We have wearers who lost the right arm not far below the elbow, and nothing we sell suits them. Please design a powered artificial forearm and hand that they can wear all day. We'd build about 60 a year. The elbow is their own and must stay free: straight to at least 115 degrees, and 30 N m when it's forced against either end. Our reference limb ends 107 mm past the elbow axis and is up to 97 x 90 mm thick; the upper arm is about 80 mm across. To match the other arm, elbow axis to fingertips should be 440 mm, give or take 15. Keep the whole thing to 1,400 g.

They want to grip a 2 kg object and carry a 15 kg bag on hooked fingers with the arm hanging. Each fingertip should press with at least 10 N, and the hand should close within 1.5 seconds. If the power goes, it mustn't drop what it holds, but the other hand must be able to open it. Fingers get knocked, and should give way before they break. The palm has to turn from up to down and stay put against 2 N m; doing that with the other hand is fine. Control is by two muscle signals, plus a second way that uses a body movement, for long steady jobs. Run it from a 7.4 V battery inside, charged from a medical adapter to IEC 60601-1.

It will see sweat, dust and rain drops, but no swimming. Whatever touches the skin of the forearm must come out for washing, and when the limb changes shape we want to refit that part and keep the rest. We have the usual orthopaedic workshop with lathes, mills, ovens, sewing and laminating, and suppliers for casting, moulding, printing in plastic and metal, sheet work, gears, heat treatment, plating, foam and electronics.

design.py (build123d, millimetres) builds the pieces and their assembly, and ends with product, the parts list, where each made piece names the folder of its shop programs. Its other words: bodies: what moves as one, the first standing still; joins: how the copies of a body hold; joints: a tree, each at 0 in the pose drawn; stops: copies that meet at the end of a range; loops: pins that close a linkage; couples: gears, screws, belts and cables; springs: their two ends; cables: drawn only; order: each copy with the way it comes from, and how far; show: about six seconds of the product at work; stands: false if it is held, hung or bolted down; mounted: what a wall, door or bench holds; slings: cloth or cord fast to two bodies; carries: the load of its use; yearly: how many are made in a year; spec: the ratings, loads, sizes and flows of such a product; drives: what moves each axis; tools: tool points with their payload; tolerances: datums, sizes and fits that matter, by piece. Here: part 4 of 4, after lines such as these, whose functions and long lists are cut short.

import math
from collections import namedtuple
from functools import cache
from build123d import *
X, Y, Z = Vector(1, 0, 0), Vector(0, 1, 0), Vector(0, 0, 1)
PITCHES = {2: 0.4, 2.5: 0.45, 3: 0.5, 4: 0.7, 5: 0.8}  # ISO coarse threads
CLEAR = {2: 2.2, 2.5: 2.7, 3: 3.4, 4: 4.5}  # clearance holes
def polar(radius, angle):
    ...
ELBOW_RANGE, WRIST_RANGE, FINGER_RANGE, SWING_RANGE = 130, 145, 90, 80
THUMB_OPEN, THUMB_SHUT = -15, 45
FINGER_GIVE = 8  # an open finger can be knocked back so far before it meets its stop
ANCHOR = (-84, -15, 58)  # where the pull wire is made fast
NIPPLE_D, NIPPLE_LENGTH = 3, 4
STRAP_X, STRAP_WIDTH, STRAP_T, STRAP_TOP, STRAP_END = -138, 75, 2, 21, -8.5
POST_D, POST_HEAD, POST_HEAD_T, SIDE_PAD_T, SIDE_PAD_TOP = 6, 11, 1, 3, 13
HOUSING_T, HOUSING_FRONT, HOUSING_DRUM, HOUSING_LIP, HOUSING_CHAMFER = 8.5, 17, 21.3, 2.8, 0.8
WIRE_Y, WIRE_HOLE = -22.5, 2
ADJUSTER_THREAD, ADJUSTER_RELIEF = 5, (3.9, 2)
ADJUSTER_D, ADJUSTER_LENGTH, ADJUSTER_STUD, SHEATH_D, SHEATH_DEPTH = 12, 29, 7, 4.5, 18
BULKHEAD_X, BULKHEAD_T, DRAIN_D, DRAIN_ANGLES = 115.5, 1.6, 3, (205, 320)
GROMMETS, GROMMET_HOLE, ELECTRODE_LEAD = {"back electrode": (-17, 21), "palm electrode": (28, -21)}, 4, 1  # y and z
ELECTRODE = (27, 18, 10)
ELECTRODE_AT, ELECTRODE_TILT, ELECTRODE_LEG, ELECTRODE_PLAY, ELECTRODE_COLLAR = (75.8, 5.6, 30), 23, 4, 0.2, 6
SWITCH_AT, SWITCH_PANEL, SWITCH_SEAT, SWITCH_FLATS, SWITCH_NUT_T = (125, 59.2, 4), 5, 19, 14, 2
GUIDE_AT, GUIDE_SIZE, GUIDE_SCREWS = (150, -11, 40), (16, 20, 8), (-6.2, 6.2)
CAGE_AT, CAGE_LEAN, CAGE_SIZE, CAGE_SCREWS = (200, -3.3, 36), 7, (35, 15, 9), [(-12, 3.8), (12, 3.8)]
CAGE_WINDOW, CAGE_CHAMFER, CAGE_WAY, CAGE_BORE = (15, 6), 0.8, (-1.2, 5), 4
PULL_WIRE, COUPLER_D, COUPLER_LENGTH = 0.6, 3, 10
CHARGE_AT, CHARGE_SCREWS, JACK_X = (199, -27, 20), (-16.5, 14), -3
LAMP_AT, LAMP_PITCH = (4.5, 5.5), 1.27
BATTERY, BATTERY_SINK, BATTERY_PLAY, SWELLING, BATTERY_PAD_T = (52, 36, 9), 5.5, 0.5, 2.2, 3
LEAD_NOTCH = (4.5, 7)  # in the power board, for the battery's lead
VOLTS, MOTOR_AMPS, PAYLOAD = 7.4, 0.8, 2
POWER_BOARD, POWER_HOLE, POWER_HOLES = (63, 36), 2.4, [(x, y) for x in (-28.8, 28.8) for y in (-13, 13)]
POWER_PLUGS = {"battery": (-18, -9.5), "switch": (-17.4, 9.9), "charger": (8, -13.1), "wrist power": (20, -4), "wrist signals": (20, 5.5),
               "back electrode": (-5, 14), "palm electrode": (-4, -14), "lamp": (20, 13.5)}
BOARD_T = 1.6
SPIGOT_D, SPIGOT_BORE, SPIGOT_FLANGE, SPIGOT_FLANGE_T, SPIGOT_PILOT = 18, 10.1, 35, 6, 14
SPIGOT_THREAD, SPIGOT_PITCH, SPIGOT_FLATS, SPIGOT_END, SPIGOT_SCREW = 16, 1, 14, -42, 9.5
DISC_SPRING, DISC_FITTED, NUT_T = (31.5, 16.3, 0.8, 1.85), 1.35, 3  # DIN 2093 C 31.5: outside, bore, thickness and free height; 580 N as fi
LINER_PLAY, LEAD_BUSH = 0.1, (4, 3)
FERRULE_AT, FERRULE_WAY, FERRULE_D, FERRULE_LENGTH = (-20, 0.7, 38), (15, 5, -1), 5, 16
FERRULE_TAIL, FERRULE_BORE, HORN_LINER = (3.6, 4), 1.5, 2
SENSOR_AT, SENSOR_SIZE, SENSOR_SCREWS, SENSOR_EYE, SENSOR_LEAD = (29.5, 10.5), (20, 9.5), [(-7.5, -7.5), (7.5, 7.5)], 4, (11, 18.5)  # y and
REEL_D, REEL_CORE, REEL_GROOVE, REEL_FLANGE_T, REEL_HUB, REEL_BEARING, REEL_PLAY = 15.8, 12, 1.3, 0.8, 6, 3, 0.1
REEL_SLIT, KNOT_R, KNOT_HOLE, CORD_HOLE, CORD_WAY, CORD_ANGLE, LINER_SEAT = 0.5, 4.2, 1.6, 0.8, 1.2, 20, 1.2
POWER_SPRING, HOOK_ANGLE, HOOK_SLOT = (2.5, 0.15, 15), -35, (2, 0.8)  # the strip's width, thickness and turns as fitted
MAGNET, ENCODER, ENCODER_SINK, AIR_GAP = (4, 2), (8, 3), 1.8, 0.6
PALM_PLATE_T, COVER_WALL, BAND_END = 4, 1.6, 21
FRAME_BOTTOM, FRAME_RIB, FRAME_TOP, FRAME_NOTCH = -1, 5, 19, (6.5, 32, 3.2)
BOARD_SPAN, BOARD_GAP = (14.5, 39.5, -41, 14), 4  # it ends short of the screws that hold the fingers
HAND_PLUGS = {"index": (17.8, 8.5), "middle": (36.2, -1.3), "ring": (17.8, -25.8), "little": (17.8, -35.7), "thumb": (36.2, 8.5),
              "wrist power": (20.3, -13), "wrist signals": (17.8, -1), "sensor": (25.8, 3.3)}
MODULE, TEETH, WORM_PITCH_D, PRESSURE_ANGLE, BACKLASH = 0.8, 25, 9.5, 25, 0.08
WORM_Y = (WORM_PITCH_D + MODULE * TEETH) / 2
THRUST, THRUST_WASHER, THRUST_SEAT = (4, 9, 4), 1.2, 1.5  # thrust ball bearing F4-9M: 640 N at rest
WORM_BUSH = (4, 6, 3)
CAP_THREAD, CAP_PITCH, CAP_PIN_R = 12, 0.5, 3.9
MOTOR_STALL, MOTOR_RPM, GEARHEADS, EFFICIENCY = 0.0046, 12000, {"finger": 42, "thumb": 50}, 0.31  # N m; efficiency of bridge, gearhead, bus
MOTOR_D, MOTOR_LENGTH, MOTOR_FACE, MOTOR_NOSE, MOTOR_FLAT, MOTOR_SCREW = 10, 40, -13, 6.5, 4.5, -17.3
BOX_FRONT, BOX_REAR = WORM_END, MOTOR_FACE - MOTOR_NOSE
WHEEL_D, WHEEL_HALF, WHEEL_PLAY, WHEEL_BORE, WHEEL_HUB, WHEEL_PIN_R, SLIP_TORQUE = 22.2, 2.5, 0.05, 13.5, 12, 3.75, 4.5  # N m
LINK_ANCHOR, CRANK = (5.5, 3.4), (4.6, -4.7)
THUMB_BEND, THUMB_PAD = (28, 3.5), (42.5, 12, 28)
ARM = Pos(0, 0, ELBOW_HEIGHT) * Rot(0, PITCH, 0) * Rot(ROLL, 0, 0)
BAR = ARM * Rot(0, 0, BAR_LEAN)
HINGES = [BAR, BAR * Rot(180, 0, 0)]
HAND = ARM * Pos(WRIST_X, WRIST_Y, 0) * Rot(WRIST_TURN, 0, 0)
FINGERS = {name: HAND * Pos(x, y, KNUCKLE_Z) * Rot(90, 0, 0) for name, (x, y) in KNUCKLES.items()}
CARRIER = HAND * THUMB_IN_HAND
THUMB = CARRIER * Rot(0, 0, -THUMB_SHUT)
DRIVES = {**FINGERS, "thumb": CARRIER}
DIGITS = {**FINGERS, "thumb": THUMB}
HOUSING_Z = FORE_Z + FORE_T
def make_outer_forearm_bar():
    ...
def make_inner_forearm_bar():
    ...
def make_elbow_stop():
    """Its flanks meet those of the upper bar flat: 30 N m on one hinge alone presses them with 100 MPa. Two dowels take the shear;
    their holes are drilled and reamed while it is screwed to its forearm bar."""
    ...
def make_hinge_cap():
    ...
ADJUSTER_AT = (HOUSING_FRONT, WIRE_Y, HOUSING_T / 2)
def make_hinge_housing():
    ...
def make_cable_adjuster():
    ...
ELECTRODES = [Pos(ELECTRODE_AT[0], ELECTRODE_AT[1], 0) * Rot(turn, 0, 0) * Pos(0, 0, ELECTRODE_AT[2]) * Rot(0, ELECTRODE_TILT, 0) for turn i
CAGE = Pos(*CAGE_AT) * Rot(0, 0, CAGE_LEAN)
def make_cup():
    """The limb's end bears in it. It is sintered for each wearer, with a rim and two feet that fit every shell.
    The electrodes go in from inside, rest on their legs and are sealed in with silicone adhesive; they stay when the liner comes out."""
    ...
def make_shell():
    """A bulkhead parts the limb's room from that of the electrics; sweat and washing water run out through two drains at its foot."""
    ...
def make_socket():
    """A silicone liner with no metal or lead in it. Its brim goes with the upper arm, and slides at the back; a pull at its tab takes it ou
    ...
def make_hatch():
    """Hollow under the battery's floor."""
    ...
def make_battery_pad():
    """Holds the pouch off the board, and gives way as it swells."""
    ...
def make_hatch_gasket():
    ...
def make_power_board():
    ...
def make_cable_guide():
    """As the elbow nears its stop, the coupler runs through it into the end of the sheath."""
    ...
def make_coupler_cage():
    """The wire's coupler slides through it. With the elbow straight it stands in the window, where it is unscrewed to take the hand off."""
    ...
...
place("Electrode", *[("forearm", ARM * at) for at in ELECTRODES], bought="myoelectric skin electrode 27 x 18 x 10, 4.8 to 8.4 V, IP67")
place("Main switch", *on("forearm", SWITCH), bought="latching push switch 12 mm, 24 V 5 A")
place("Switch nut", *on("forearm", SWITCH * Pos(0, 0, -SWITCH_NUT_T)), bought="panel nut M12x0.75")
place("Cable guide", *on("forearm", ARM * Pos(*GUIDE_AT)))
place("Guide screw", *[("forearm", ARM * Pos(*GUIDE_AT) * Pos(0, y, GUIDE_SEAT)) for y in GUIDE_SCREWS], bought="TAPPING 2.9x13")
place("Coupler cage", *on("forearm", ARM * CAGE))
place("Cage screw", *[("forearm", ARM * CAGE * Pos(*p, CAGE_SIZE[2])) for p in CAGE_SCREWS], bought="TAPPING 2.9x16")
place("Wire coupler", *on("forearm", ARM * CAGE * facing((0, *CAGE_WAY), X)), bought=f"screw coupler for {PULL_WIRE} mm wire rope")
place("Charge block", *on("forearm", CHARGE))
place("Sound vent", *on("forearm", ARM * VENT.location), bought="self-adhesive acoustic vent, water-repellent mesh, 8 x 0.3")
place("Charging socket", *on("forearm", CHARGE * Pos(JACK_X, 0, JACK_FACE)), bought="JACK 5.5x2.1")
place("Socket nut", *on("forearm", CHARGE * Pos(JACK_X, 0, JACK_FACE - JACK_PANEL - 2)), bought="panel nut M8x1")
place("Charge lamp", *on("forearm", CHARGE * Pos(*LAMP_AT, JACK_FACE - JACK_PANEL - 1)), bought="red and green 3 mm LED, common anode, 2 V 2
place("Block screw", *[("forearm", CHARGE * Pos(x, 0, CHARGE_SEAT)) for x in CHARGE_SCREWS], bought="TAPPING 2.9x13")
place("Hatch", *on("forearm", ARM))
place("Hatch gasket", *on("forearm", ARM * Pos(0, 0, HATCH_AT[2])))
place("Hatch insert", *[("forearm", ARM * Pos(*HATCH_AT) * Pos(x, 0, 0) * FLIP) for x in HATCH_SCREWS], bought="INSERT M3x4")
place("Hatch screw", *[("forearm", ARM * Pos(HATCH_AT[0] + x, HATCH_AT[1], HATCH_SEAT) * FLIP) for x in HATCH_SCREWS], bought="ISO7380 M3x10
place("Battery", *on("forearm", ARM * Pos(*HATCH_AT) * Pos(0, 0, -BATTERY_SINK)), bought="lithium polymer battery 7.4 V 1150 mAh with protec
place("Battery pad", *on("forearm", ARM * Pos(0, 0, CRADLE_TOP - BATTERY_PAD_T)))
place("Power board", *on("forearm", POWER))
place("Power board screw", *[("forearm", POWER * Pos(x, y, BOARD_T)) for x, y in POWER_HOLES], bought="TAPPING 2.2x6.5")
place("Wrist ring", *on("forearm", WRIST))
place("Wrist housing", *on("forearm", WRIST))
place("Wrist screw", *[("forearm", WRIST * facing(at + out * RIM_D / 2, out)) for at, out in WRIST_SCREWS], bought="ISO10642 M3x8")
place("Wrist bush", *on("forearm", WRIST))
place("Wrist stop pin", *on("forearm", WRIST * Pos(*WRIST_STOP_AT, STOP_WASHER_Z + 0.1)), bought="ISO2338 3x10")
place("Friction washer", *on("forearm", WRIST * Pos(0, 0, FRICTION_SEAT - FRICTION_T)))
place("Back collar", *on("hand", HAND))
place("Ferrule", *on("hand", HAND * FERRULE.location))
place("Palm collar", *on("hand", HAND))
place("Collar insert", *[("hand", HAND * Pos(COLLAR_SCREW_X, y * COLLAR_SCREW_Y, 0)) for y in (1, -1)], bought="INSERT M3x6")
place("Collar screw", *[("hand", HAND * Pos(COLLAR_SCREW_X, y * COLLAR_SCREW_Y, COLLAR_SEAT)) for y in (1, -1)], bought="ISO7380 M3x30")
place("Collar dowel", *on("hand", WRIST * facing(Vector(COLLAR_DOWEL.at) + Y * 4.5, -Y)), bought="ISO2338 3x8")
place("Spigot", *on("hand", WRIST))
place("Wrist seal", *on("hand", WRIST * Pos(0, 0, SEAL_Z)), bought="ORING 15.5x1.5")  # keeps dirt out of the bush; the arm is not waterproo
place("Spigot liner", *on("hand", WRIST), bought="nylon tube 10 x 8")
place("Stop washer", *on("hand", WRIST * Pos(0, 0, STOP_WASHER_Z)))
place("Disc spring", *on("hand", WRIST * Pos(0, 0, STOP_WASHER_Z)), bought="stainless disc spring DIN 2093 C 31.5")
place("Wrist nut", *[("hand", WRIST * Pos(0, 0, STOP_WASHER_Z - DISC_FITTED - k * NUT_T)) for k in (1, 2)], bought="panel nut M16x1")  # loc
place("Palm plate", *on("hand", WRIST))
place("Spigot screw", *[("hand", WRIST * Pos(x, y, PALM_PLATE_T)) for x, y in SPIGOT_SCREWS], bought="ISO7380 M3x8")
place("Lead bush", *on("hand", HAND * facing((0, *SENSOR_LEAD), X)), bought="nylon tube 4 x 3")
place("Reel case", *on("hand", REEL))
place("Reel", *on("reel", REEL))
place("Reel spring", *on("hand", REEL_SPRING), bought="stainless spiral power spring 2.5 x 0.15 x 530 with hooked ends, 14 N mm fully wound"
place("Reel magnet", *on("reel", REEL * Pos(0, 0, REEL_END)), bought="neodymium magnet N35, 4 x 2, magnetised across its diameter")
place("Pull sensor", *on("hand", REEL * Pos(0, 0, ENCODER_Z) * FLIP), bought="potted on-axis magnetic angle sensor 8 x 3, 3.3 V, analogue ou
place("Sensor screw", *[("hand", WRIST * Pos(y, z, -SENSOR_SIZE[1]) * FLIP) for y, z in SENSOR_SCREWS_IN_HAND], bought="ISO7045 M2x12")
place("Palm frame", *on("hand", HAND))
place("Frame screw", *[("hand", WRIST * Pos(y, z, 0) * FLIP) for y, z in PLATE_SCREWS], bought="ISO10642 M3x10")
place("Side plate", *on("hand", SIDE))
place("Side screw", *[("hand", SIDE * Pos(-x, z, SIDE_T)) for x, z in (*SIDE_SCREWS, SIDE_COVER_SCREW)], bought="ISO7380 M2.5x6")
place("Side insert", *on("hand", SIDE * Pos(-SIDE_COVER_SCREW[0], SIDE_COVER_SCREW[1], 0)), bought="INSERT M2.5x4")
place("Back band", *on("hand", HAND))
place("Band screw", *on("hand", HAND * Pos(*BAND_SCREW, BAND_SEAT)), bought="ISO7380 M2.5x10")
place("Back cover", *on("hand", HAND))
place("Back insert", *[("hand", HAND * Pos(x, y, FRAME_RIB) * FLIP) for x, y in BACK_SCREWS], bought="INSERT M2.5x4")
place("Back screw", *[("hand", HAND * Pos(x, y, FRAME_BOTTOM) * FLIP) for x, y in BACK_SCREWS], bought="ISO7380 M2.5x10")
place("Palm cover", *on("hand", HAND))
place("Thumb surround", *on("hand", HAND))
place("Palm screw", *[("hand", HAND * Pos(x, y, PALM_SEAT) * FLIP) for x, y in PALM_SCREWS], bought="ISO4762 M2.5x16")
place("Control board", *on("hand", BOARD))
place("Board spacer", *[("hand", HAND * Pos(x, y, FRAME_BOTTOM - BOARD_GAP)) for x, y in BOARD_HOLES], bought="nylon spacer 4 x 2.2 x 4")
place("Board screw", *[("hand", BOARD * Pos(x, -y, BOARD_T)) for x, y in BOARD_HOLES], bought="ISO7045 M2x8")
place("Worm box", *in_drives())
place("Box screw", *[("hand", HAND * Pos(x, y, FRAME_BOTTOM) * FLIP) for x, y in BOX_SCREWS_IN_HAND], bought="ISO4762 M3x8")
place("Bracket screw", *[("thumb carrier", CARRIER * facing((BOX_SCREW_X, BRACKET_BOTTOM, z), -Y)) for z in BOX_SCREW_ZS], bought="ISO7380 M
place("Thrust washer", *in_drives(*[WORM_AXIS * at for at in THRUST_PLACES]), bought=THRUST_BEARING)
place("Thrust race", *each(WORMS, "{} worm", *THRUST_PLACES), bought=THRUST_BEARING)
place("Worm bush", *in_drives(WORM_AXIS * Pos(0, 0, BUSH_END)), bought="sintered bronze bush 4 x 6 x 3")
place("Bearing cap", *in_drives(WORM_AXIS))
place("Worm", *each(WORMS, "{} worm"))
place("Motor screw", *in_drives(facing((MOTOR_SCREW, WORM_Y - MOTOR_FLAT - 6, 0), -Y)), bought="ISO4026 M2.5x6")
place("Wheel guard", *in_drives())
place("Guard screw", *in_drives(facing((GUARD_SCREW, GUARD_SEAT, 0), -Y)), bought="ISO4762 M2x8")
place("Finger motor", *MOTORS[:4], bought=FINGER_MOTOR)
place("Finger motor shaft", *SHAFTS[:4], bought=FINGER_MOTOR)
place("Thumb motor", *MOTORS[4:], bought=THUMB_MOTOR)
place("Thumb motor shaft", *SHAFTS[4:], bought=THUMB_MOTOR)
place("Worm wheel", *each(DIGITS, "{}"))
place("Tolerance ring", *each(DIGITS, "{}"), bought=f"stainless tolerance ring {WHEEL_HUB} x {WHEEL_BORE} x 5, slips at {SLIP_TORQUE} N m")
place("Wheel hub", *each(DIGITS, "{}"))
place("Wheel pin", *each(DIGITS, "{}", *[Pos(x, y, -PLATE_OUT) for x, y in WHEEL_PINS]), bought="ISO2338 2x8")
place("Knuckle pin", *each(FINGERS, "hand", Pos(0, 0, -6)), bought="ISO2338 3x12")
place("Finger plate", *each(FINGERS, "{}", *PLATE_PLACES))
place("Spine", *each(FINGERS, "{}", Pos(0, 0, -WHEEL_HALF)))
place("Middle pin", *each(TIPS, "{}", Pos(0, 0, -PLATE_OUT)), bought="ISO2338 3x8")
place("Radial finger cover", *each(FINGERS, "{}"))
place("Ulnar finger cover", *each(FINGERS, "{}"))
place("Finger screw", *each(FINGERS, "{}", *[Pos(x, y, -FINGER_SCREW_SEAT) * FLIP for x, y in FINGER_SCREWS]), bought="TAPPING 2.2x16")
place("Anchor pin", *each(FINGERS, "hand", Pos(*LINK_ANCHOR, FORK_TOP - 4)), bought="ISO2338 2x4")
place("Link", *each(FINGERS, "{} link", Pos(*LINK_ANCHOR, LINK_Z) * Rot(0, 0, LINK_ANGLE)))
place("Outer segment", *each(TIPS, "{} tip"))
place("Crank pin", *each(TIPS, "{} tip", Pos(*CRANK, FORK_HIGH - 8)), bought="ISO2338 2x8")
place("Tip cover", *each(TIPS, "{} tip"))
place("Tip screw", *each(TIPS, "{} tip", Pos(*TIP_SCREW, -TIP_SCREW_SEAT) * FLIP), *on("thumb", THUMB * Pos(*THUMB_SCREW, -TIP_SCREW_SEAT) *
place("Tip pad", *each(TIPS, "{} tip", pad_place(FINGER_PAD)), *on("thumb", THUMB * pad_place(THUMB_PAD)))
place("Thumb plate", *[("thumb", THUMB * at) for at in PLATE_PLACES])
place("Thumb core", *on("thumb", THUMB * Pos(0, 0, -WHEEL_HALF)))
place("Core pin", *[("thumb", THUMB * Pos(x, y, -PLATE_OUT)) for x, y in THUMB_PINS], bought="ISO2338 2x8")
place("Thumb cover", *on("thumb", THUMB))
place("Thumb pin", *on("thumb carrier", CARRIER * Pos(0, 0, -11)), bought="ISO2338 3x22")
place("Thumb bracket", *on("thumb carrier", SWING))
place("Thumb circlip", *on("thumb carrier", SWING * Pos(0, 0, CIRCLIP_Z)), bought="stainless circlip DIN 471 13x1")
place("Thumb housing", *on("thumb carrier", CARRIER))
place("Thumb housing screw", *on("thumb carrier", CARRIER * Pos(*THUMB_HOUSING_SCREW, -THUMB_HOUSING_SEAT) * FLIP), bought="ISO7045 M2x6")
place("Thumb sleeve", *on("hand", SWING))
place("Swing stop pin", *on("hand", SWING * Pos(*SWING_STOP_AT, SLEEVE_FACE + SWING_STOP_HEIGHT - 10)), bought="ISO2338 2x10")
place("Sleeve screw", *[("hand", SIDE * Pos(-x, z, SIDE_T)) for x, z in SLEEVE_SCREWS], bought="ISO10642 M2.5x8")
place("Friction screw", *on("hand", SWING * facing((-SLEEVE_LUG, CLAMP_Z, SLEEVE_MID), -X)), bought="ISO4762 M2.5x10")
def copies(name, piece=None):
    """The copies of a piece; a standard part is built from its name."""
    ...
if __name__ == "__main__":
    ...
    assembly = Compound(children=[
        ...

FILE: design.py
        *copies("Outer forearm bar", make_outer_forearm_bar()),  # Outer forearm bar
        *copies("Inner forearm bar", make_inner_forearm_bar()),  # Inner forearm bar
        *copies("Elbow stop", make_elbow_stop()),  # Elbow stop
        *copies("Stop dowel"),  # Stop dowel
        *copies("Elbow stop screw"),  # Elbow stop screw
        *copies("Hinge housing", make_hinge_housing()),  # Hinge housing
        *copies("Housing screw"),  # Housing screw
        *copies("Hinge cap", make_hinge_cap()),  # Hinge cap
        *copies("Outer cap screw"),  # Outer cap screw
        *copies("Inner cap screw"),  # Inner cap screw
        *copies("Cable adjuster", make_cable_adjuster()),  # Cable adjuster
        *copies("Bar insert"),  # Bar insert
        *copies("Bar screw"),  # Bar screw
        *copies("Shell", make_shell()),  # Shell
        *copies("Cup", make_cup()),  # Cup
        *copies("Cup insert"),  # Cup insert
        *copies("Cup screw"),  # Cup screw
        *copies("Grommet", make_grommet()),  # Grommet
        *copies("Socket", make_socket()),  # Socket
        *copies("Electrode", make_electrode()),  # Electrode
        *copies("Main switch", make_switch()),  # Main switch
        *copies("Switch nut", make_nut(12, SWITCH_FLATS, SWITCH_NUT_T)),  # Switch nut
        *copies("Cable guide", make_cable_guide()),  # Cable guide
        *copies("Guide screw"),  # Guide screw
        *copies("Coupler cage", make_coupler_cage()),  # Coupler cage
        *copies("Cage screw"),  # Cage screw
        *copies("Wire coupler", make_coupler()),  # Wire coupler
        *copies("Charge block", make_charge_block()),  # Charge block
        *copies("Sound vent", make_vent()),  # Sound vent
        *copies("Charging socket", make_jack()),  # Charging socket
        *copies("Socket nut", make_nut(8, 10, 2)),  # Socket nut
        *copies("Charge lamp", make_lamp()),  # Charge lamp
        *copies("Block screw"),  # Block screw
        *copies("Hatch", make_hatch()),  # Hatch
        *copies("Hatch gasket", make_hatch_gasket()),  # Hatch gasket
        *copies("Hatch insert"),  # Hatch insert
        *copies("Hatch screw"),  # Hatch screw
        *copies("Battery", make_battery()),  # Battery
        *copies("Battery pad", make_battery_pad()),  # Battery pad
        *copies("Power board", make_power_board()),  # Power board
        *copies("Power board screw"),  # Power board screw
        *copies("Wrist ring", make_wrist_ring()),  # Wrist ring
        *copies("Wrist housing", make_wrist_housing()),  # Wrist housing
        *copies("Wrist screw"),  # Wrist screw
        *copies("Wrist bush", make_wrist_bush()),  # Wrist bush
        *copies("Wrist stop pin"),  # Wrist stop pin
        *copies("Collar dowel"),  # Collar dowel
        *copies("Friction washer", make_friction_washer()),  # Friction washer
        *copies("Back collar", make_back_collar()),  # Back collar
        *copies("Ferrule", make_ferrule()),  # Ferrule
        *copies("Palm collar", make_palm_collar()),  # Palm collar
        *copies("Collar insert"),  # Collar insert
        *copies("Collar screw"),  # Collar screw
        *copies("Spigot", make_spigot()),  # Spigot
        *copies("Wrist seal", make_seal()),  # Wrist seal
        *copies("Spigot liner", make_tube(SPIGOT_BORE - LINER_PLAY, 8, SPIGOT_END - 1, PALM_PLATE_T - 1)),  # Spigot liner
        *copies("Stop washer", make_stop_washer()),  # Stop washer
        *copies("Disc spring", make_disc_spring()),  # Disc spring
        *copies("Wrist nut", make_nut(SPIGOT_THREAD, 20, NUT_T)),  # Wrist nut
        *copies("Palm plate", make_palm_plate()),  # Palm plate
        *copies("Spigot screw"),  # Spigot screw
        *copies("Lead bush", make_tube(*LEAD_BUSH, 0, PALM_PLATE_T)),  # Lead bush
        *copies("Reel case", make_reel_case()),  # Reel case
        *copies("Reel", make_reel()),  # Reel
        *copies("Reel spring", make_power_spring()),  # Reel spring
        *copies("Reel magnet", make_slug(*MAGNET)),  # Reel magnet
        *copies("Pull sensor", make_slug(*ENCODER)),  # Pull sensor
        *copies("Sensor screw"),  # Sensor screw
        *copies("Palm frame", make_palm_frame()),  # Palm frame
        *copies("Frame screw"),  # Frame screw
        *copies("Side plate", make_side_plate()),  # Side plate
        *copies("Side screw"),  # Side screw
        *copies("Side insert"),  # Side insert
        *copies("Back band", make_back_band()),  # Back band
        *copies("Band screw"),  # Band screw
        *copies("Back cover", make_back_cover()),  # Back cover
        *copies("Back insert"),  # Back insert
        *copies("Back screw"),  # Back screw
        *copies("Palm cover", make_palm_cover()),  # Palm cover
        *copies("Thumb surround", make_thumb_surround()),  # Thumb surround
        *copies("Palm screw"),  # Palm screw
        *copies("Control board", make_control_board()),  # Control board
        *copies("Board spacer", make_tube(4, CLEAR[2], 0, BOARD_GAP)),  # Board spacer
        *copies("Board screw"),  # Board screw
        *copies("Worm box", make_worm_box()),  # Worm box
        *copies("Box screw"),  # Box screw
        *copies("Bracket screw"),  # Bracket screw
        *copies("Thrust washer", make_tube(THRUST[1] - 0.02, THRUST[0] + 0.2, 0, THRUST_WASHER)),  # Thrust washer
        *copies("Thrust race", make_thrust_race()),  # Thrust race
        *copies("Worm bush", make_tube(WORM_BUSH[1] + 0.02, WORM_BUSH[0], 0, WORM_BUSH[2])),  # Worm bush
        *copies("Bearing cap", make_bearing_cap()),  # Bearing cap
        *copies("Worm", make_worm()),  # Worm
        *copies("Motor screw"),  # Motor screw
        *copies("Wheel guard", make_wheel_guard()),  # Wheel guard
        *copies("Guard screw"),  # Guard screw
        *copies("Finger motor", make_gearmotor()),  # Finger motor
        *copies("Finger motor shaft", make_gearmotor_shaft()),  # Finger motor shaft
        *copies("Thumb motor", make_gearmotor()),  # Thumb motor
        *copies("Thumb motor shaft", make_gearmotor_shaft()),  # Thumb motor shaft
        *copies("Worm wheel", make_worm_wheel()),  # Worm wheel
        *copies("Tolerance ring", make_tube(WHEEL_BORE + 0.04, WHEEL_HUB - 0.04, -WHEEL_FACE, WHEEL_FACE)),  # Tolerance ring
        *copies("Wheel hub", make_wheel_hub()),  # Wheel hub
        *copies("Wheel pin"),  # Wheel pin
        *copies("Knuckle pin"),  # Knuckle pin
        *copies("Finger plate", make_finger_plate()),  # Finger plate
        *copies("Spine", make_spine()),  # Spine
        *copies("Middle pin"),  # Middle pin
        *copies("Radial finger cover", make_radial_finger_cover()),  # Radial finger cover
        *copies("Ulnar finger cover", make_ulnar_finger_cover()),  # Ulnar finger cover
        *copies("Finger screw"),  # Finger screw
        *copies("Anchor pin"),  # Anchor pin
        *copies("Link", make_link()),  # Link
        *copies("Outer segment", make_outer_segment()),  # Outer segment
        *copies("Crank pin"),  # Crank pin
        *copies("Tip cover", make_tip_cover()),  # Tip cover
        *copies("Tip screw"),  # Tip screw
        *copies("Tip pad", make_tip_pad()),  # Tip pad
        *copies("Thumb plate", make_thumb_plate()),  # Thumb plate
        *copies("Thumb core", make_thumb_core()),  # Thumb core
        *copies("Core pin"),  # Core pin
        *copies("Thumb cover", make_thumb_cover()),  # Thumb cover
        *copies("Thumb pin"),  # Thumb pin
        *copies("Thumb bracket", make_thumb_bracket()),  # Thumb bracket
        *copies("Thumb circlip", make_circlip()),  # Thumb circlip
        *copies("Thumb housing", make_thumb_housing()),  # Thumb housing
        *copies("Thumb housing screw"),  # Thumb housing screw
        *copies("Thumb sleeve", make_thumb_sleeve()),  # Thumb sleeve
        *copies("Swing stop pin"),  # Swing stop pin
        *copies("Sleeve screw"),  # Sleeve screw
        *copies("Friction screw"),  # Friction screw
    ])


# ================================================================ the product
NYLON, SHEET, ALLOY, STRONG, STAINLESS, FREE_STAINLESS = "PA12", "aluminium 5052-H32", "aluminium 6061-T6", "aluminium 7075-T6", "stainless steel 304", "stainless steel 303"
HARD_STAINLESS = "stainless spring steel 301"
BLACK, GREY, BRIGHT = "#232426 plastic", "#6a6b6e plastic", "aluminium"
MADE = {
    "Cuff": (NYLON, BLACK), "Cuff plate": (SHEET, BRIGHT), "Cuff pad": ("foam", "black foam"),
    "Outer upper bar": (STRONG, BRIGHT), "Inner upper bar": (STRONG, BRIGHT),
    "Outer forearm bar": (SHEET, BRIGHT), "Inner forearm bar": (SHEET, BRIGHT),
    "Hinge bush": ("phosphor bronze", "bronze"), "Hinge washer": ("acetal (POM)", "white plastic"), "Hinge pivot": (FREE_STAINLESS, "stainless steel"),
    "Hinge housing": (ALLOY, BRIGHT), "Hinge cap": (ALLOY, "#93837a metal"), "Cable adjuster": (ALLOY, "#a9aec0 metal"),
    "Shell": (NYLON, "#1d1e21 paint"), "Socket": ("silicone", "#dcd0bc plastic"), "Hatch": (NYLON, "#1d1e21 paint"), "Hatch gasket": ("foam", "black foam"),
    "Cable guide": (NYLON, BLACK), "Charge block": (NYLON, GREY), "Power board": ("FR4", "green plastic"),
    "Wrist ring": (ALLOY, BRIGHT), "Wrist housing": (ALLOY, BRIGHT), "Wrist bush": ("acetal (POM)", "white plastic"), "Spigot": (STRONG, BRIGHT),
    "Friction washer": ("acetal (POM)", "white plastic"), "Stop washer": (STAINLESS, "stainless steel"), "Back collar": (NYLON, GREY), "Palm collar": (NYLON, GREY),
    "Palm plate": (STRONG, BRIGHT), "Palm frame": (STRONG, BRIGHT), "Side plate": (STRONG, "#2a2b2e anodised aluminium"),
    "Back band": (NYLON, "#4c4d50 plastic"), "Back cover": (NYLON, BLACK), "Palm cover": (NYLON, BLACK), "Control board": ("FR4", "green plastic"),
    "Worm box": (STRONG, BRIGHT), "Bearing cap": ("phosphor bronze", "bronze"), "Worm": ("stainless steel 420", "stainless steel"), "Worm wheel": ("phosphor bronze", "bronze"),
    "Finger plate": (STRONG, BRIGHT), "Spine": (ALLOY, BRIGHT), "Link": (HARD_STAINLESS, "stainless steel"), "Outer segment": (STRONG, BRIGHT),
    "Radial finger cover": (NYLON, BLACK), "Ulnar finger cover": (NYLON, BLACK), "Tip cover": (NYLON, BLACK), "Tip pad": ("silicone", "#303033 rubber"),
    "Thumb plate": (STRONG, BRIGHT), "Thumb core": (ALLOY, BRIGHT), "Thumb cover": (NYLON, BLACK), "Thumb housing": (NYLON, BLACK),
    "Thumb bracket": (STRONG, BRIGHT), "Thumb sleeve": ("phosphor bronze", "bronze"),
    "Wheel hub": ("phosphor bronze", "bronze"), "Wheel guard": (NYLON, BLACK), "Thumb surround": (NYLON, BLACK),
    "Elbow stop": (STRONG, BRIGHT), "Side pad": ("foam", "black foam"), "Battery pad": ("foam", "black foam"),
    "Cup": (NYLON, "white plastic"), "Coupler cage": (ALLOY, BRIGHT), "Ferrule": (FREE_STAINLESS, "stainless steel"),
    "Reel case": (NYLON, BLACK), "Reel": ("brass C360", "brass"),
}


def thread(male, d, pitch, start, end):
    return {"threads": [{"male": male, "d": d, "pitch": pitch, "from": list(start), "to": list(end)}]}


MOTOR_CASE = {"material": "steel", "finish": "steel", "grams": 13}
MOTOR_SHAFT = {"material": "steel", "finish": "steel", "grams": 0.2}
EXTRAS = {
    "Loop strap": {"material": "fabric", "finish": "black fabric", "grams": 8}, "Hook strap": {"material": "fabric", "finish": "black fabric", "grams": 8},
    "Shoulder strap": {"material": "fabric", "finish": "black fabric", "grams": 35},
    "Electrode": {"material": "ABS", "finish": "white plastic", "grams": 4.5},
    "Strap post": {"material": STAINLESS, "finish": "stainless steel", "grams": 0.8, **thread(False, 4, PITCHES[4], (0, 0, STRAP_T), (0, 0, -POST_HEAD_T))},
    "Wrist nut": {"material": STAINLESS, "finish": "stainless steel", "grams": 3.4, **thread(False, SPIGOT_THREAD, SPIGOT_PITCH, (0, 0, 0), (0, 0, NUT_T))},
    "Disc spring": {"material": HARD_STAINLESS, "finish": "stainless steel", "grams": 3.6, "flexible": True},
    "Thumb circlip": {"material": HARD_STAINLESS, "finish": "stainless steel", "grams": 0.5, "flexible": True},
    "Sleeve screw": {"finish": "blackened steel"}, "Guide screw": {"finish": "blackened steel"},
    "Main switch": {"material": STAINLESS, "finish": "stainless steel", "grams": 8, **thread(True, 12, 0.75, (0, 0, 0), (0, 0, -11))},
    "Switch nut": {"material": "brass", "grams": 1, **thread(False, 12, 0.75, (0, 0, 0), (0, 0, 2))},
    "Socket nut": {"material": "brass", "grams": 0.6, **thread(False, 8, 1, (0, 0, 0), (0, 0, 2))},
    "Pull sensor": {"material": "aluminium", "finish": "aluminium", "grams": 0.5}, "Wire coupler": {"material": STAINLESS, "finish": "stainless steel", "grams": 0.4},
    "Reel spring": {"material": HARD_STAINLESS, "finish": "stainless steel", "grams": 1.6, "flexible": True}, "Reel magnet": {"finish": "steel", "grams": 0.2},
    "Wire nipple": {"material": STAINLESS, "finish": "stainless steel", "grams": 0.2},
    "Grommet": {"material": "silicone", "finish": "black rubber", "grams": 0.15}, "Charge lamp": {"material": "acrylic", "finish": "clear", "grams": 0.1},
    "Battery": {"finish": "blue plastic", "grams": 43},
    "Spigot liner": {"material": "PA6", "finish": "white plastic", "grams": 1.5}, "Lead bush": {"material": "PA6", "finish": "white plastic", "grams": 0.02},
    "Sound vent": {"material": "fabric", "finish": "black fabric", "grams": 0.01},
    "Board spacer": {"material": "PA6", "finish": "white plastic", "grams": 0.04},
    "Finger motor": MOTOR_CASE, "Thumb motor": MOTOR_CASE, "Finger motor shaft": MOTOR_SHAFT, "Thumb motor shaft": MOTOR_SHAFT,
    "Thrust washer": {"material": "stainless steel 420", "grams": 0.4}, "Thrust race": {"material": "stainless steel 420", "grams": 0.8},
    "Worm bush": {"material": "sintered bronze", "finish": "bronze", "grams": 0.3}, "Tolerance ring": {"material": HARD_STAINLESS, "finish": "stainless steel", "grams": 0.5},
    "Worm box": thread(False, CAP_THREAD, CAP_PITCH, (BOX_FRONT, WORM_Y, 0), (BOX_BORE[0][1], WORM_Y, 0)),
    "Bearing cap": thread(True, CAP_THREAD, CAP_PITCH, (0, 0, CAP_REAR), (0, 0, BOX_FRONT)),
    "Spigot": thread(True, SPIGOT_THREAD, SPIGOT_PITCH, (0, 0, SPIGOT_END), (0, 0, JOURNAL_END - RELIEF_WIDTH)),
    "Cable adjuster": thread(True, ADJUSTER_THREAD, PITCHES[ADJUSTER_THREAD], (0, 0, ADJUSTER_STUD), (0, 0, ADJUSTER_RELIEF[1])),
    "Hinge housing": thread(False, ADJUSTER_THREAD, PITCHES[ADJUSTER_THREAD], ADJUSTER_AT, Vector(ADJUSTER_AT) - X * 8),
}


def piece(name):
    if name in BOUGHT:
        return {"bought": BOUGHT[name], **({"finish": "stainless steel"} if name.endswith("screw") else {}), **EXTRAS.get(name, {})}
    return {"folder": name.lower().replace(" ", "_"), "material": MADE[name][0], "finish": MADE[name][1], **EXTRAS.get(name, {})}


def point(frame, *p):
    return [round(v, 3) for v in (frame * Pos(*p)).position]


def way(frame, direction):
    return [round(v, 6) for v in (frame * Pos(Vector(direction).normalized())).position - frame.position]


def names(name, *numbers):
    return [f"{name}-{n}" for n in numbers or range(1, len(PLACES[name]) + 1)]


BODIES = {}
for name, places in PLACES.items():
    for copy, (body, _) in zip(names(name), places):
        BODIES.setdefault(body, []).append(copy)

NUMBER = {name: n for n, name in enumerate(DIGITS, 1)}
pair = lambda n: (2 * n - 1, 2 * n)
motor = lambda name: ["Thumb motor-1", "Thumb motor shaft-1"] if name == "thumb" else [f"Finger motor-{NUMBER[name]}", f"Finger motor shaft-{NUMBER[name]}"]

def drive(name):
    """At stall a fingertip gives 12 N at least, and the thumb 35 N; in a pinch the thumb's driver holds it to 26 N, or 3.6 N m on the index.
    The worms lock themselves, but vibration can free them until they have their brakes. A wheel bears 6 N m and slips on its hub at 4.5: above the 2.6 of a 15 kg bag and the 3.4 that four fingers put on the thumb.
    So a knocked finger gives way, but backward by only 8 degrees when it is open, and without power the other hand opens it with about 40 N at its tip.
    On its backward stop it bears 140 N there; the screws of its box bear 220."""
    ratio = GEARHEADS["thumb" if name == "thumb" else "finger"] * TEETH
    peak = MOTOR_STALL * ratio * EFFICIENCY
    return {"joint": name, "by": motor(name), "rated": round(peak / 3, 2), "peak": round(peak, 2), "speed": round(MOTOR_RPM * 6 / ratio)}


def hinge(name, on, moves, frame, axis, at=(0, 0, 0), **more):
    return {"name": name, "type": "hinge", "on": on, "moves": moves, "at": point(frame, *at), "axis": way(frame, axis), **more}


JOINTS = [
    hinge("elbow", "upper arm", "forearm", ARM, Z, range=[0, ELBOW_RANGE], holds_by="hand"),  # the wearer's own elbow moves and holds it
    # the wrist's nuts are set to 2.4 N m of friction and the thumb's screw to 1.2
    hinge("wrist", "forearm", "hand", HAND, X, range=[-WRIST_RANGE, WRIST_RANGE], holds_by=["Friction washer-1", "Stop washer-1"]),
    hinge("reel", "hand", "reel", REEL, Z),
    hinge("thumb swing", "hand", "thumb carrier", SWING, Z, range=[0, SWING_RANGE], holds_by=["Thumb sleeve-1", "Thumb bracket-1"]),
    hinge("thumb", "thumb carrier", "thumb", CARRIER, Z, range=[THUMB_OPEN, THUMB_SHUT]),
    hinge("thumb worm", "thumb carrier", "thumb worm", WORMS["thumb"], Z),
    *[joint for name, frame in FINGERS.items() for joint in (
        hinge(name, "hand", name, frame, -Z, range=[-FINGER_GIVE, FINGER_RANGE]),
        hinge(f"{name} middle joint", name, f"{name} tip", TIPS[name], -Z),
        hinge(f"{name} link", "hand", f"{name} link", frame, -Z, LINK_ANCHOR),
        hinge(f"{name} worm", "hand", f"{name} worm", WORMS[name], Z))],
]


def joins(kind, firsts, seconds):
    """Each of the first copies with the second in its turn; the shorter list is stretched."""
    firsts, seconds = (names(n) if isinstance(n, str) else n for n in (firsts, seconds))
    count = max(len(firsts), len(seconds))
    return [[firsts[k * len(firsts) // count], seconds[k * len(seconds) // count], kind] for k in range(count)]


ALL_PLATES = names("Finger plate") + names("Thumb plate")
UPPER_BARS, FOREARM_BARS = ["Outer upper bar-1", "Inner upper bar-1"], ["Outer forearm bar-1", "Inner forearm bar-1"]
# The ring, the ferrule, the lamp, the pull sensor, its magnet and the switch's nut are bonded with epoxy, the spigot's liner and the lead's bush with cyanoacrylate; pads, vent and gasket are self-adhesive.
JOINS = [
    *joins("glue", "Cuff pad", "Cuff"), *joins("glue", "Hatch gasket", "Hatch"), *joins("press", "Hinge bush", UPPER_BARS), *joins("press", "Hinge pivot", FOREARM_BARS),
    *joins("press", "Bar insert", "Shell"), *joins("press", "Hatch insert", "Shell"), *joins("glue", "Wrist ring", "Shell"), *joins("glue", "Electrode", "Cup"),
    *joins("press", "Cup insert", "Shell"), *joins("snap", "Grommet", "Shell"), *joins("glue", "Switch nut", "Shell"), *joins("glue", "Charge lamp", "Charge block"),
    *joins("press", "Wrist bush", "Wrist housing"), *joins("press", "Wrist stop pin", "Wrist housing"), *joins("press", "Collar dowel", "Spigot"),
    *joins("glue", "Spigot liner", "Spigot"), *joins("glue", "Ferrule", "Back collar"), *joins("snap", "Socket", ["Cup-1", *UPPER_BARS]), *joins("glue", "Battery pad", "Power board"),
    *joins("glue", "Side pad", ["Loop strap-1", "Hook strap-1"]), *joins("press", "Stop dowel", "Elbow stop"), *joins("press", "Stop dowel", FOREARM_BARS),
    *joins("press", "Collar insert", "Palm collar"), *joins("press", "Back insert", "Back cover"), *joins("press", "Side insert", "Thumb surround"),
    *joins("press", "Worm bush", "Worm box"), *joins("glue", "Bearing cap", "Worm box"), *joins("press", "Tolerance ring", "Wheel hub"), *joins("press", "Tolerance ring", "Worm wheel"),
    *joins("press", "Wheel pin", "Wheel hub"), *joins("press", "Wheel pin", ALL_PLATES), *joins("press", "Wheel pin", [ALL_PLATES[k ^ 1] for k in range(len(ALL_PLATES))]),
    *joins("press", names("Knuckle pin") + names("Thumb pin"), "Worm box"), *joins("press", "Anchor pin", names("Worm box")[:4]),
    *joins("press", "Middle pin", "Finger plate"), *joins("press", "Crank pin", "Outer segment"), *joins("glue", "Tip pad", names("Outer segment") + names("Thumb core")),
    *joins("press", "Core pin", "Thumb core"), *joins("press", "Core pin", "Thumb plate"), *joins("press", "Core pin", names("Thumb plate")[::-1]),
    *joins("press", "Swing stop pin", "Thumb sleeve"), *joins("glue", "Lead bush", "Palm plate"), *joins("glue", "Sound vent", "Shell"),
    *joins("glue", "Reel magnet", "Reel"), *joins("glue", "Pull sensor", "Reel case"),
]


# ---------------------------------------------------------------- order of assembly
def first(copy):
    return {"put": [copy]}


def put(what, frame, side, travel):
    """Brings a copy, a list of copies or a group from that side of a frame."""
    return {"put": [what] if isinstance(what, str) else what, "from": way(frame, side), "travel": travel}


def put_along(what, *moves):
    """The same by several straight moves, from its place outward."""
    return {"put": [what], "path": [[travel * c for c in way(frame, side)] for frame, side, travel in moves]}


def axial(name, *numbers, travel=30, side=Z):
    """Screws, inserts and pins go in along their own axes, one by one."""
    return [put(f"{name}-{n}", PLACES[name][n - 1][1], side, travel) for n in numbers or range(1, len(PLACES[name]) + 1)]


def group(name, *steps):
    return {"group": name, "steps": list(steps)}


def bearing(n):
    return [f"Thrust washer-{n}", f"Thrust race-{n}"]


def drive_steps(name):
    n, frame = NUMBER[name], DRIVES[name]
    front, rear = pair(n)
    return [first(f"Worm box-{n}"), put(f"Worm bush-{n}", frame, X, 30), put(bearing(rear), frame, X, 30), put(f"Worm-{n}", frame, X, 30), put(bearing(front), frame, X, 15),
            put(f"Bearing cap-{n}", frame, X, 10), put(motor(name), frame, -X, 20), *axial("Motor screw", n, travel=15)]


def wheel_steps(name):
    n, frame = NUMBER[name], DIGITS[name]
    return [first(f"Wheel hub-{n}"), put(f"Tolerance ring-{n}", frame, Z, 10), put(f"Worm wheel-{n}", frame, -Z, 10), *axial("Wheel pin", *pair(n), travel=12)]


def guard_steps(name):
    n = NUMBER[name]
    return [put(f"Wheel guard-{n}", DRIVES[name], -Y, 30), *axial("Guard screw", n)]


def finger_steps(name):
    n, frame = NUMBER[name], FINGERS[name]
    radial, ulnar = names("Finger plate", *pair(n))
    bones = group(f"{name} bones", *wheel_steps(name), put(radial, frame, -Z, 10), *axial("Middle pin", n, travel=12),
                  put(f"Outer segment-{n}", frame, Z, 15), put(f"Spine-{n}", frame, Z, 15), put(ulnar, frame, Z, 15))
    return [group(f"{name} module", *drive_steps(name), bones, put(f"@{name} bones", frame, -Y, 45), *axial("Knuckle pin", n, travel=20), *guard_steps(name),
                  put(f"Link-{n}", frame, -Y, 25), *axial("Anchor pin", n, travel=10), *axial("Crank pin", n, travel=12),
                  put(f"Tip cover-{n}", frame, -Y, 35), *axial("Tip screw", n), *axial("Tip pad", n, travel=20),
                  put(f"Radial finger cover-{n}", frame, -Z, 15), put(f"Ulnar finger cover-{n}", frame, Z, 15), *axial("Finger screw", *pair(n))),
            put(f"@{name} module", HAND, Z, 60), *axial("Box screw", *pair(n))]


THUMB_STEPS = group(
    "thumb unit",
    group("thumb drive", *drive_steps("thumb")), first("@thumb drive"),
    group("thumb swing", first("Thumb sleeve-1"), *axial("Swing stop pin", travel=10), *axial("Friction screw"), put("Thumb bracket-1", CARRIER, X, 20), put("Thumb circlip-1", CARRIER, -X, 10)),
    put("@thumb swing", CARRIER, -X, 50), *axial("Bracket screw"), put("Thumb housing-1", CARRIER, X, 50), *axial("Thumb housing screw"),
    group("thumb bones", *wheel_steps("thumb"), put("Thumb plate-1", THUMB, -Z, 10), put("Thumb plate-2", THUMB, Z, 12)),
    put("@thumb bones", CARRIER, -Y, 35), *axial("Thumb pin"), *guard_steps("thumb"), put("Thumb core-1", THUMB, X, 20), *axial("Core pin", travel=15),
    put("Thumb cover-1", THUMB, X + Y, 35), *axial("Tip screw", 5), *axial("Tip pad", 5, travel=20), put("Side plate-1", HAND, Y, 15), *axial("Sleeve screw"))

HAND_STEPS = group(
    "hand unit", first("Palm frame-1"), put("Palm plate-1", HAND, -X, 15), *axial("Frame screw"),
    group("spigot", first("Spigot-1"), *axial("Collar dowel", travel=12), {"put": ["Wrist seal-1"], "in_place": "opened"}, put("Spigot liner-1", HAND, X, 50)), put("@spigot", HAND, -X, 15), *axial("Spigot screw"),
    group("reel", first("Reel-1"), put("Reel magnet-1", REEL, -Z, 10)),
    group("reel case", first("Reel case-1"), put("Pull sensor-1", REEL, -Z, 10), put("@reel", REEL, Z, 15), put("Reel spring-1", REEL, Z, 10)),
    put("Lead bush-1", HAND, -X, 15), put("@reel case", HAND, -X, 15), *axial("Sensor screw"),
    *[step for name in FINGERS for step in finger_steps(name)], put("Back band-1", HAND, Z, 35), *axial("Band screw"),
    group("back cover", first("Back cover-1"), *axial("Back insert", travel=10)), put("@back cover", HAND, Z, 35), *axial("Back screw"),
    put(names("Board spacer"), HAND, -Z, 40), put("Control board-1", HAND, -Z, 40), *axial("Board screw"),
    group("thumb surround", first("Thumb surround-1"), *axial("Side insert", travel=10)), put("@thumb surround", HAND, -Z, 40), *axial("Palm screw", 2),
    THUMB_STEPS, put("@thumb unit", HAND, Y, 40), *axial("Side screw"), put("Palm cover-1", HAND, -Z, 40), *axial("Palm screw", 1, 3),
    group("wrist housing", first("Wrist housing-1"), *axial("Wrist stop pin", side=-Z, travel=12), put("Wrist bush-1", HAND, X, 25)),
    put("@wrist housing", HAND, -X, 45), *[put(copy, HAND, -X, 20) for copy in ("Friction washer-1", "Stop washer-1", "Disc spring-1", *names("Wrist nut"))])


def hinge_steps(n, side):
    frame = HINGES[n - 1]
    return group(f"{side} hinge", first(f"{side} upper bar-1"), put(f"Hinge bush-{n}", frame, Z, 10), put(f"Hinge washer-{n}", frame, -Z, 10), put(f"Hinge pivot-{n}", frame, -Z, 15),
                 group(f"{side} bar", first(f"{side} forearm bar-1"), *axial("Stop dowel", *pair(n), side=-Z, travel=10), put(f"Elbow stop-{n}", frame, -Z, 10),
                       *axial("Elbow stop screw", n, travel=15)), put(f"@{side} bar", frame, Z, 15),
                 *([put("Hinge housing-1", frame, Z, 10), *axial("Housing screw"), *axial("Cable adjuster", side=-Z)] if n == 1 else []),
                 put(f"Hinge cap-{n}", frame, Z, 10), *axial(f"{side} cap screw"))


def electrode_step(n):
    """In at the cup's mouth, and out into its window."""
    return put_along(f"Electrode-{n}", (ARM * ELECTRODES[n - 1], -Z, 14), (ARM, -X, 60))


ORDER = [
    first("Shell-1"), *axial("Bar insert", travel=10), *axial("Hatch insert", travel=20), *axial("Cup insert", travel=160), *axial("Grommet", travel=160),
    *axial("Switch nut", travel=10), *axial("Main switch"), *axial("Sound vent", travel=10), put("Wrist ring-1", ARM, X, 20),
    HAND_STEPS, put("@hand unit", ARM, X, 30), *axial("Wrist screw"),
    group("palm collar", first("Palm collar-1"), *axial("Collar insert", travel=12)), put("@palm collar", HAND, -Z, 40),
    group("back collar", first("Back collar-1"), *axial("Ferrule", side=-Z, travel=15)), put("@back collar", HAND, Z, 40), *axial("Collar screw", travel=40),
    group("charge block", first("Charge block-1"), *axial("Charging socket"), *axial("Socket nut", side=-Z, travel=15), *axial("Charge lamp", side=-Z, travel=15)),
    put("@charge block", CHARGE, Z, 15), *axial("Block screw"),
    put("Coupler cage-1", ARM, Z, 15), *axial("Cage screw"), *axial("Wire coupler", side=-Z, travel=25), put("Cable guide-1", ARM, Z, 15), *axial("Guide screw"),
    group("cup", first("Cup-1"), *[electrode_step(n) for n in (1, 2)]), put_along("@cup", (ARM, -X, 45), (ARM, (-1, 0.08, 0), 115)), *axial("Cup screw", travel=160), put("Socket-1", ARM, -X, 160),
    group("power board", first("Power board-1"), put("Battery pad-1", ARM, -Z, 10)),
    group("hatch", first("Hatch-1"), put("Hatch gasket-1", ARM, Z, 15), put("Battery-1", ARM, Z, 15), put("@power board", ARM, Z, 15), *axial("Power board screw")), put("@hatch", ARM, -Z, 35), *axial("Hatch screw"),
    hinge_steps(1, "Outer"), put("@Outer hinge", BAR, Z, 20), hinge_steps(2, "Inner"), put("@Inner hinge", BAR, -Z, 20), *axial("Bar screw"),
    put("Cuff plate-1", BAR, Z, 25), put("Cuff plate-2", BAR, -Z, 25), put("Cuff-1", BAR, -Y, 80), put("Hook strap-1", BAR, -X, 90), put("Loop strap-1", BAR, -X, 90),
    put("Shoulder strap-1", BAR, Z, 40), *axial("Strap screw"), *axial("Long strap screw"), *axial("Cuff screw"), *axial("Plate rivet"), *axial("Strap post", side=-Z, travel=10), put("Cuff pad-1", BAR, -X, 110),
    put("Side pad-1", BAR, -Z, 10), put("Side pad-2", BAR, Z, 10), *axial("Wire nipple", travel=10),
]


# ---------------------------------------------------------------- electrics
# Battery rail, 7.4 V, 4 A at the stall of all five motors: battery > power board J1 > 4 A fuse > main switch (J2) > interlock > J4 > wrist cable > control board J6.
#   The main switch is the stop: it cuts all drives, and the worms must then hold, for which they still lack their brakes.
# Charging, 15 V from a medical adapter (IEC 60601-1, two means of patient protection): socket > J3 > charge controller, 8.4 V and 0.5 A, which reads the battery's
#   thermistor and bears up to 24 V. While the adapter is plugged in, the interlock cuts off the hand and the electrodes.
#   The lamp beside the socket (J8) is green while it charges, goes out when the battery is full, and is red on a fault.
# Low battery: the microcontroller measures the rail and sounds the power board's beeper, twice at 7.0 V and steadily at 6.6 V; from there on the hand only opens.
# Logic rail, 3.3 V, 60 mA: regulator on the control board, for the microcontroller, the five encoders and the pull sensor (J8).
# Each motor (0.8 A) has a bridge chip with dead time, brake and current limit, and one flat six-core lead for itself and its encoder, to J1 to J5 of the control board.
#   The encoders' counts are stored at each halt; at each switching on with the hand open, each digit finds its zero again on its metal stop, at a quarter of the current.
# The two electrodes take the switched rail at J6 and J7 of the power board; their signals and the beeper's cross the wrist between its J5 and the control board's J7.
#   Each of their leads lies in a loose turn round the cup's end, which lets the cup come out of the shell while plugged in.
# The pull wire is the second way to work the hand: tensing both muscles hands the grip over to it, and from there bending the elbow closes the digits
#   in step with the wire, and stretching it opens them. The sensor reads the reel's angle, and the microcontroller counts its turns from the hand-over.
#   The reel pays out 150 mm, for the elbow and for what turning the wrist draws.
# On the power board only the two electrodes, whose pins are alike, share a kind of plug. JST PH: charger 2, wrist power 4, battery 5 and switch 6 ways;
#   JST SH: electrodes 3, wrist signals 4 and lamp 5 ways.
def cable(d, finish, *spots):
    return {"d": d, "finish": finish, "through": [[body, point(frame, *p), way(frame, heading)] for body, frame, p, heading in spots]}


def run(body, frame, *spots):
    return [(body, frame, p, heading) for p, heading in spots]


def to_power_board(plug):
    return run("forearm", POWER, ((*POWER_PLUGS[plug], BOARD_T), -Z))


def to_control_board(plug):
    return run("hand", HAND, ((*HAND_PLUGS[plug], BOARD_FACE), Z))


def motor_lead(name, *spots):
    """From the encoder's end of a motor, through the bay behind the frame, into its socket on the palm side of the control board."""
    if name == "thumb":
        start = run("thumb carrier", CARRIER, ((MOTOR_FACE - MOTOR_LENGTH + 2.5, WORM_Y, MOTOR_D / 2 - 0.3), Z))
    else:
        start = run("hand", FINGERS[name], ((MOTOR_FACE - MOTOR_LENGTH, WORM_Y, 0), -X))
    return cable(1, "white plastic", *start, *run("hand", HAND, *spots), *to_control_board(name))


def wrist_cable(plug, d, y, *spots):
    """Through the hollow spigot, where it twists as the wrist turns."""
    return cable(d, "black rubber", *run("forearm", POWER, ((*POWER_PLUGS[plug], BOARD_T), Z)), *run("forearm", HAND, ((SPIGOT_END - 4, y, 0), X)),
                 *run("hand", HAND, ((1, y, -1), X), *spots), *to_control_board(plug))


def battery_lead(d, finish, y, pin):
    """Plus, thermistor or minus: up through the board's notch, and down into its pin of the plug."""
    x, across = POWER_PLUGS["battery"]
    return cable(d, finish, *run("forearm", POWER, ((-BATTERY[0] / 2, y, -8), -X), ((LEAD_NOTCH[0] / 2 - POWER_BOARD[0] / 2, y, 0), Z),
                                 ((-25 + pin / 2, y - 3, 12), (1, -0.8, 0)), ((x + pin, across, BOARD_T), -Z)))


def lamp_lead(finish, leg):
    """From a leg of the lamp, past the charging socket, into its pin of the plug."""
    (x, y), (u, v), hole = LAMP_AT, POWER_PLUGS["lamp"], polar(3.9, 35 - 11 * leg)
    return cable(0.6, finish, *run("forearm", CHARGE, ((x + leg * LAMP_PITCH, y, JACK_FACE - JACK_PANEL - 3), -Z), *[((JACK_X + hole[0], hole[1], z), -Z) for z in (-1.5, -8)]),
                 *run("forearm", ARM, ((203 + leg, 15, 12), (0.1, 1, -0.5))), *run("forearm", POWER, ((u + leg, v, BOARD_T), -Z)))


def electrode_lead(plug, n, *spots):
    """From the electrode's socket, once round the cup's end and through its grommet."""
    turn = ARM * Pos(0, ELECTRODE_AT[1], 0) * Rot(180 * n, 0, 0)
    coil = [((99 + 2 * k, *polar(33, 135 + 90 * k)), (0.04, *polar(1, 225 + 90 * k))) for k in range(4)]
    return cable(ELECTRODE_LEAD, "grey plastic", *run("forearm", ARM * ELECTRODES[n], ((6, 0, ELECTRODE[2] - 3), Z), ((11, 0, ELECTRODE[2] + 2), X)),
                 *run("forearm", turn, *coil, ((106.5, *polar(33, 110)), (0.04, *polar(1, 200)))),
                 *run("forearm", ARM, *[((BULKHEAD_X + x, *GROMMETS[plug]), X) for x in (-2, 5)], *spots), *to_power_board(plug))


BOARD_FACE = FRAME_BOTTOM - BOARD_GAP - BOARD_T
WIRE_Z, GUIDE_HOLE, CORD_R = HOUSING_Z + HOUSING_T / 2, Vector(GUIDE_AT) + Z * GUIDE_SIZE[2] / 2, REEL_CORE / 2 + 1.5 * PULL_WIRE
SHEATH = (run("forearm", BAR, ((HOUSING_FRONT + ADJUSTER_LENGTH - SHEATH_DEPTH, WIRE_Y, WIRE_Z), X), ((HOUSING_FRONT + ADJUSTER_LENGTH, WIRE_Y, WIRE_Z), X))
          + run("forearm", ARM, ((92, -18.5, 54), (1, 0.03, -0.25)), (GUIDE_HOLE - X * GUIDE_SIZE[0] / 2, X), (GUIDE_HOLE + X, X)))
LINER = run("hand", HAND, *[(horn_path() @ t, horn_path() % t) for t in (0, 0.5, 1)]) + run("hand", REEL, (LINER_END, X))
CABLES = [
    # the pull wire, a 7 x 7 rope, winds 49 mm onto the hinge's drum as the elbow bends; its sheath is PTFE tube 4.5 x 3.5, wide enough for the coupler
    cable(PULL_WIRE, "steel", *run("upper arm", NIPPLE, ((0, 0, NIPPLE_LENGTH), -Z)), *run("upper arm", BAR, (Vector(ANCHOR) + X * 4, X)),
          *run("forearm", BAR, ((0, WIRE_Y, WIRE_Z), X)), SHEATH[0]),
    cable(SHEATH_D, "white plastic", *SHEATH),
    cable(PULL_WIRE, "steel", SHEATH[-1], *run("forearm", ARM, (GUIDE_HOLE + X * GUIDE_SIZE[0] / 2, (1, 0.15, -0.1))),
          *run("forearm", ARM * CAGE, *[((-length / 2, *CAGE_WAY), X) for length in (CAGE_SIZE[0], COUPLER_LENGTH)])),
    # from the coupler on it is a braided UHMWPE cord, which bears the sharp bends of the turned wrist; it runs through ferrule and a PTFE liner onto the reel
    cable(PULL_WIRE, "light grey fabric", *run("forearm", ARM * CAGE, *[((length / 2, *CAGE_WAY), X) for length in (COUPLER_LENGTH, CAGE_SIZE[0])]),
          *run("hand", HAND * FERRULE.location, ((0, 0, -FERRULE_LENGTH), Z)), *LINER,
          *run("reel", REEL, ((*polar(CORD_R, 90 + CORD_ANGLE), CORD_Z), polar(1, CORD_ANGLE)))),
    cable(HORN_LINER, "white plastic", *LINER),
    cable(1, "grey plastic", *run("hand", REEL, ((-ENCODER[0] / 2, 0, -SENSOR_SIZE[1] - 0.7), -X)),
          *run("hand", HAND, ((-10.5, 20.5, 10.5), -Y), ((-6.5, 17, 10.5), X), ((-2.3, 14.5, 13.5), (0, -0.5, 1)), ((1.5, *SENSOR_LEAD), X), ((7.5, 11, 12), -Z),
               ((8.5, 9.5, -11), (0.2, 0, -1)), ((18, 6, -18.5), (1, -0.3, 0))), *to_control_board("sensor")),
    lamp_lead("green plastic", -1), lamp_lead("red plastic", 0), lamp_lead("yellow plastic", 1),
    battery_lead(1.4, "red plastic", -2, -3), battery_lead(1, "white plastic", 0, 0), battery_lead(1.4, "black plastic", 2, 3),
    cable(3, "red plastic", *run("forearm", SWITCH, ((0, 0, -17), -Z)), *run("forearm", ARM, ((150, 28, 3), X)), *to_power_board("switch")),
    cable(2.5, "red plastic", *run("forearm", CHARGE, ((JACK_X, 0, JACK_FACE - 13), -Z), ((JACK_X, 0, -17), -Z)), *to_power_board("charger")),
    electrode_lead("back electrode", 0, ((160, 20, 14), (1, 0.7, -0.3))),
    electrode_lead("palm electrode", 1, ((145, 10, -8), (1, -0.6, 0.45)), ((172, 4, 0), X)),
    wrist_cable("wrist power", 3.4, -1.6, ((10.5, -5, -10), (0.2, -0.4, -1)), ((16, -10, -19), (1, -0.6, 0))),
    wrist_cable("wrist signals", 2.6, 1.8, ((9.5, 1.5, -9), -Z), ((13.5, 0, -16.5), X)),
    motor_lead("index", ((14, 25, 15.2), -Y), ((13.3, 13.5, 5), -Z), ((12.5, 12, -7), -Z), ((15, 9.5, -14.5), (1, -0.4, 0))),
    motor_lead("middle", ((11, 9, 9), -Z), ((11, 6, -9), -Z), ((24, 0, -16.5), (1, -0.3, 0))),
    motor_lead("ring", ((10, -13, 9), -Z), ((11.5, -17, -6), -Z), ((15, -22, -14.5), (1, -1, 0))),
    motor_lead("little", ((7, -35, 9), -Z), ((7, -35, -6), -Z), ((13, -35.5, -14), X)),
    motor_lead("thumb", ((11.3, 23, -6), (0.2, -1, -0.2)), ((12.3, 15.5, -9), (0.3, -1, -0.5)), ((20, 12.5, -14.5), (1, -0.2, 0)), ((31, 10, -14.5), (1, -0.2, 0))),
]

product = {
    "name": "Bionic forearm prosthesis with side hinges and cuff",
    "yearly": 60,
    "pieces": {name: piece(name) for name in PLACES},

    "bodies": BODIES,
    "joins": JOINS,
    "joints": JOINTS,
    "stops": [{"joint": "elbow", "at": at, "between": ["Elbow stop-1", "Outer upper bar-1"]} for at in (0, ELBOW_RANGE)]
    + [{"joint": "wrist", "at": at, "between": ["Stop washer-1", "Wrist stop pin-1"]} for at in (-WRIST_RANGE, WRIST_RANGE)]
    + [{"joint": "thumb swing", "at": at, "between": ["Thumb bracket-1", "Swing stop pin-1"]} for at in (0, SWING_RANGE)]
    + [{"joint": name, "at": at, "between": [ALL_PLATES[2 * n - 1], f"Worm box-{n}"]} for name, n in NUMBER.items() for at in ((THUMB_OPEN, THUMB_SHUT) if name == "thumb" else (-FINGER_GIVE, FINGER_RANGE))],
    "loops": [{"between": [f"{name} link", f"{name} tip"], "at": point(frame, *CRANK), "axis": way(frame, Z)} for name, frame in TIPS.items()],
    "couples": [{"follows": f"{name} worm", "drive": name, "ratio": TEETH if name == "thumb" else -TEETH, "between": [f"Worm-{n}", f"Worm wheel-{n}"]} for name, n in NUMBER.items()]
    + [{"follows": "reel", "drive": "elbow", "ratio": round((HOUSING_DRUM + PULL_WIRE / 2) / CORD_R, 2), "cable": True}],
    "springs": [{"copy": "Reel spring-1", "from": ["hand", point(REEL_SPRING, *polar(REEL_ROOM / 2 + HOOK_SLOT[0] / 2, HOOK_ANGLE), POWER_SPRING[0] / 2)],
                 "to": ["reel", point(REEL_SPRING, 0, SLIT_Y - REEL_SLIT / 2, POWER_SPRING[0] / 2)]}],
    "drives": [drive(name) for name in DIGITS],
    "tools": [{"on": "Palm cover-1", "at": point(HAND, 60, 0, -40), "payload_kg": PAYLOAD},
              {"on": "Thumb core-1", "at": point(THUMB, *THUMB_BEND, 0), "payload_kg": PAYLOAD / 2},
              *[{"on": f"Outer segment-{NUMBER[name]}", "at": point(frame, 0, 0, 0), "payload_kg": PAYLOAD / len(TIPS)} for name, frame in TIPS.items()]],
    "slings": [["Socket-1", "upper arm", "forearm"]],  # only its soft brim folds, with the limb in it; the rest lies fast in the cup
    # the holes for pairs of pressed dowels are drilled and reamed through the clamped pieces in one pass; each set stays together until it is pinned
    "tolerances": {"together": [["Outer forearm bar", "Elbow stop"], ["Inner forearm bar", "Elbow stop"], ["Thumb plate", "Thumb core"],
                                ["Thumb plate", "Wheel hub"], ["Finger plate", "Wheel hub"]]},
    "cables": CABLES,
    "order": ORDER,
    "show": [
        {"move": {"elbow": 25, "thumb": THUMB_OPEN}, "seconds": 0.8},
        {"move": {"index": 36, "middle": 40, "ring": 55, "little": 65, "thumb": 18}, "seconds": 1.1},
        {"move": {"elbow": 70, "wrist": 60}, "seconds": 1.3},
        {"move": {"index": 0, "middle": 85, "ring": 85, "little": 85, "thumb swing": 70}, "seconds": 1.1},
        {"move": {"elbow": 20, "wrist": -30, "middle": 0, "ring": 0, "little": 0, "thumb": 0}, "seconds": 1.4},
        {"move": {"elbow": 0, "wrist": 0, "thumb swing": 0}, "seconds": 0.8},
    ],
    "carries": [{"on": ["Palm frame-1"], "newtons": 150, "way": way(ARM, X)}],  # the load hangs in the roots of the four hooked fingers
    "stands": False,
    "mounted": ["Cuff-1"],  # it is worn: the cuff is strapped to the upper arm, and the limb fills the socket
    "spec": {"grams": 1400,
             "volts": VOLTS, "size": [780, None, None], "loads": [{"joint": "elbow", "newton_metres": 30}, *[{"joint": name, "newton_metres": SLIP_TORQUE} for name in ("index", "thumb")]]},
}
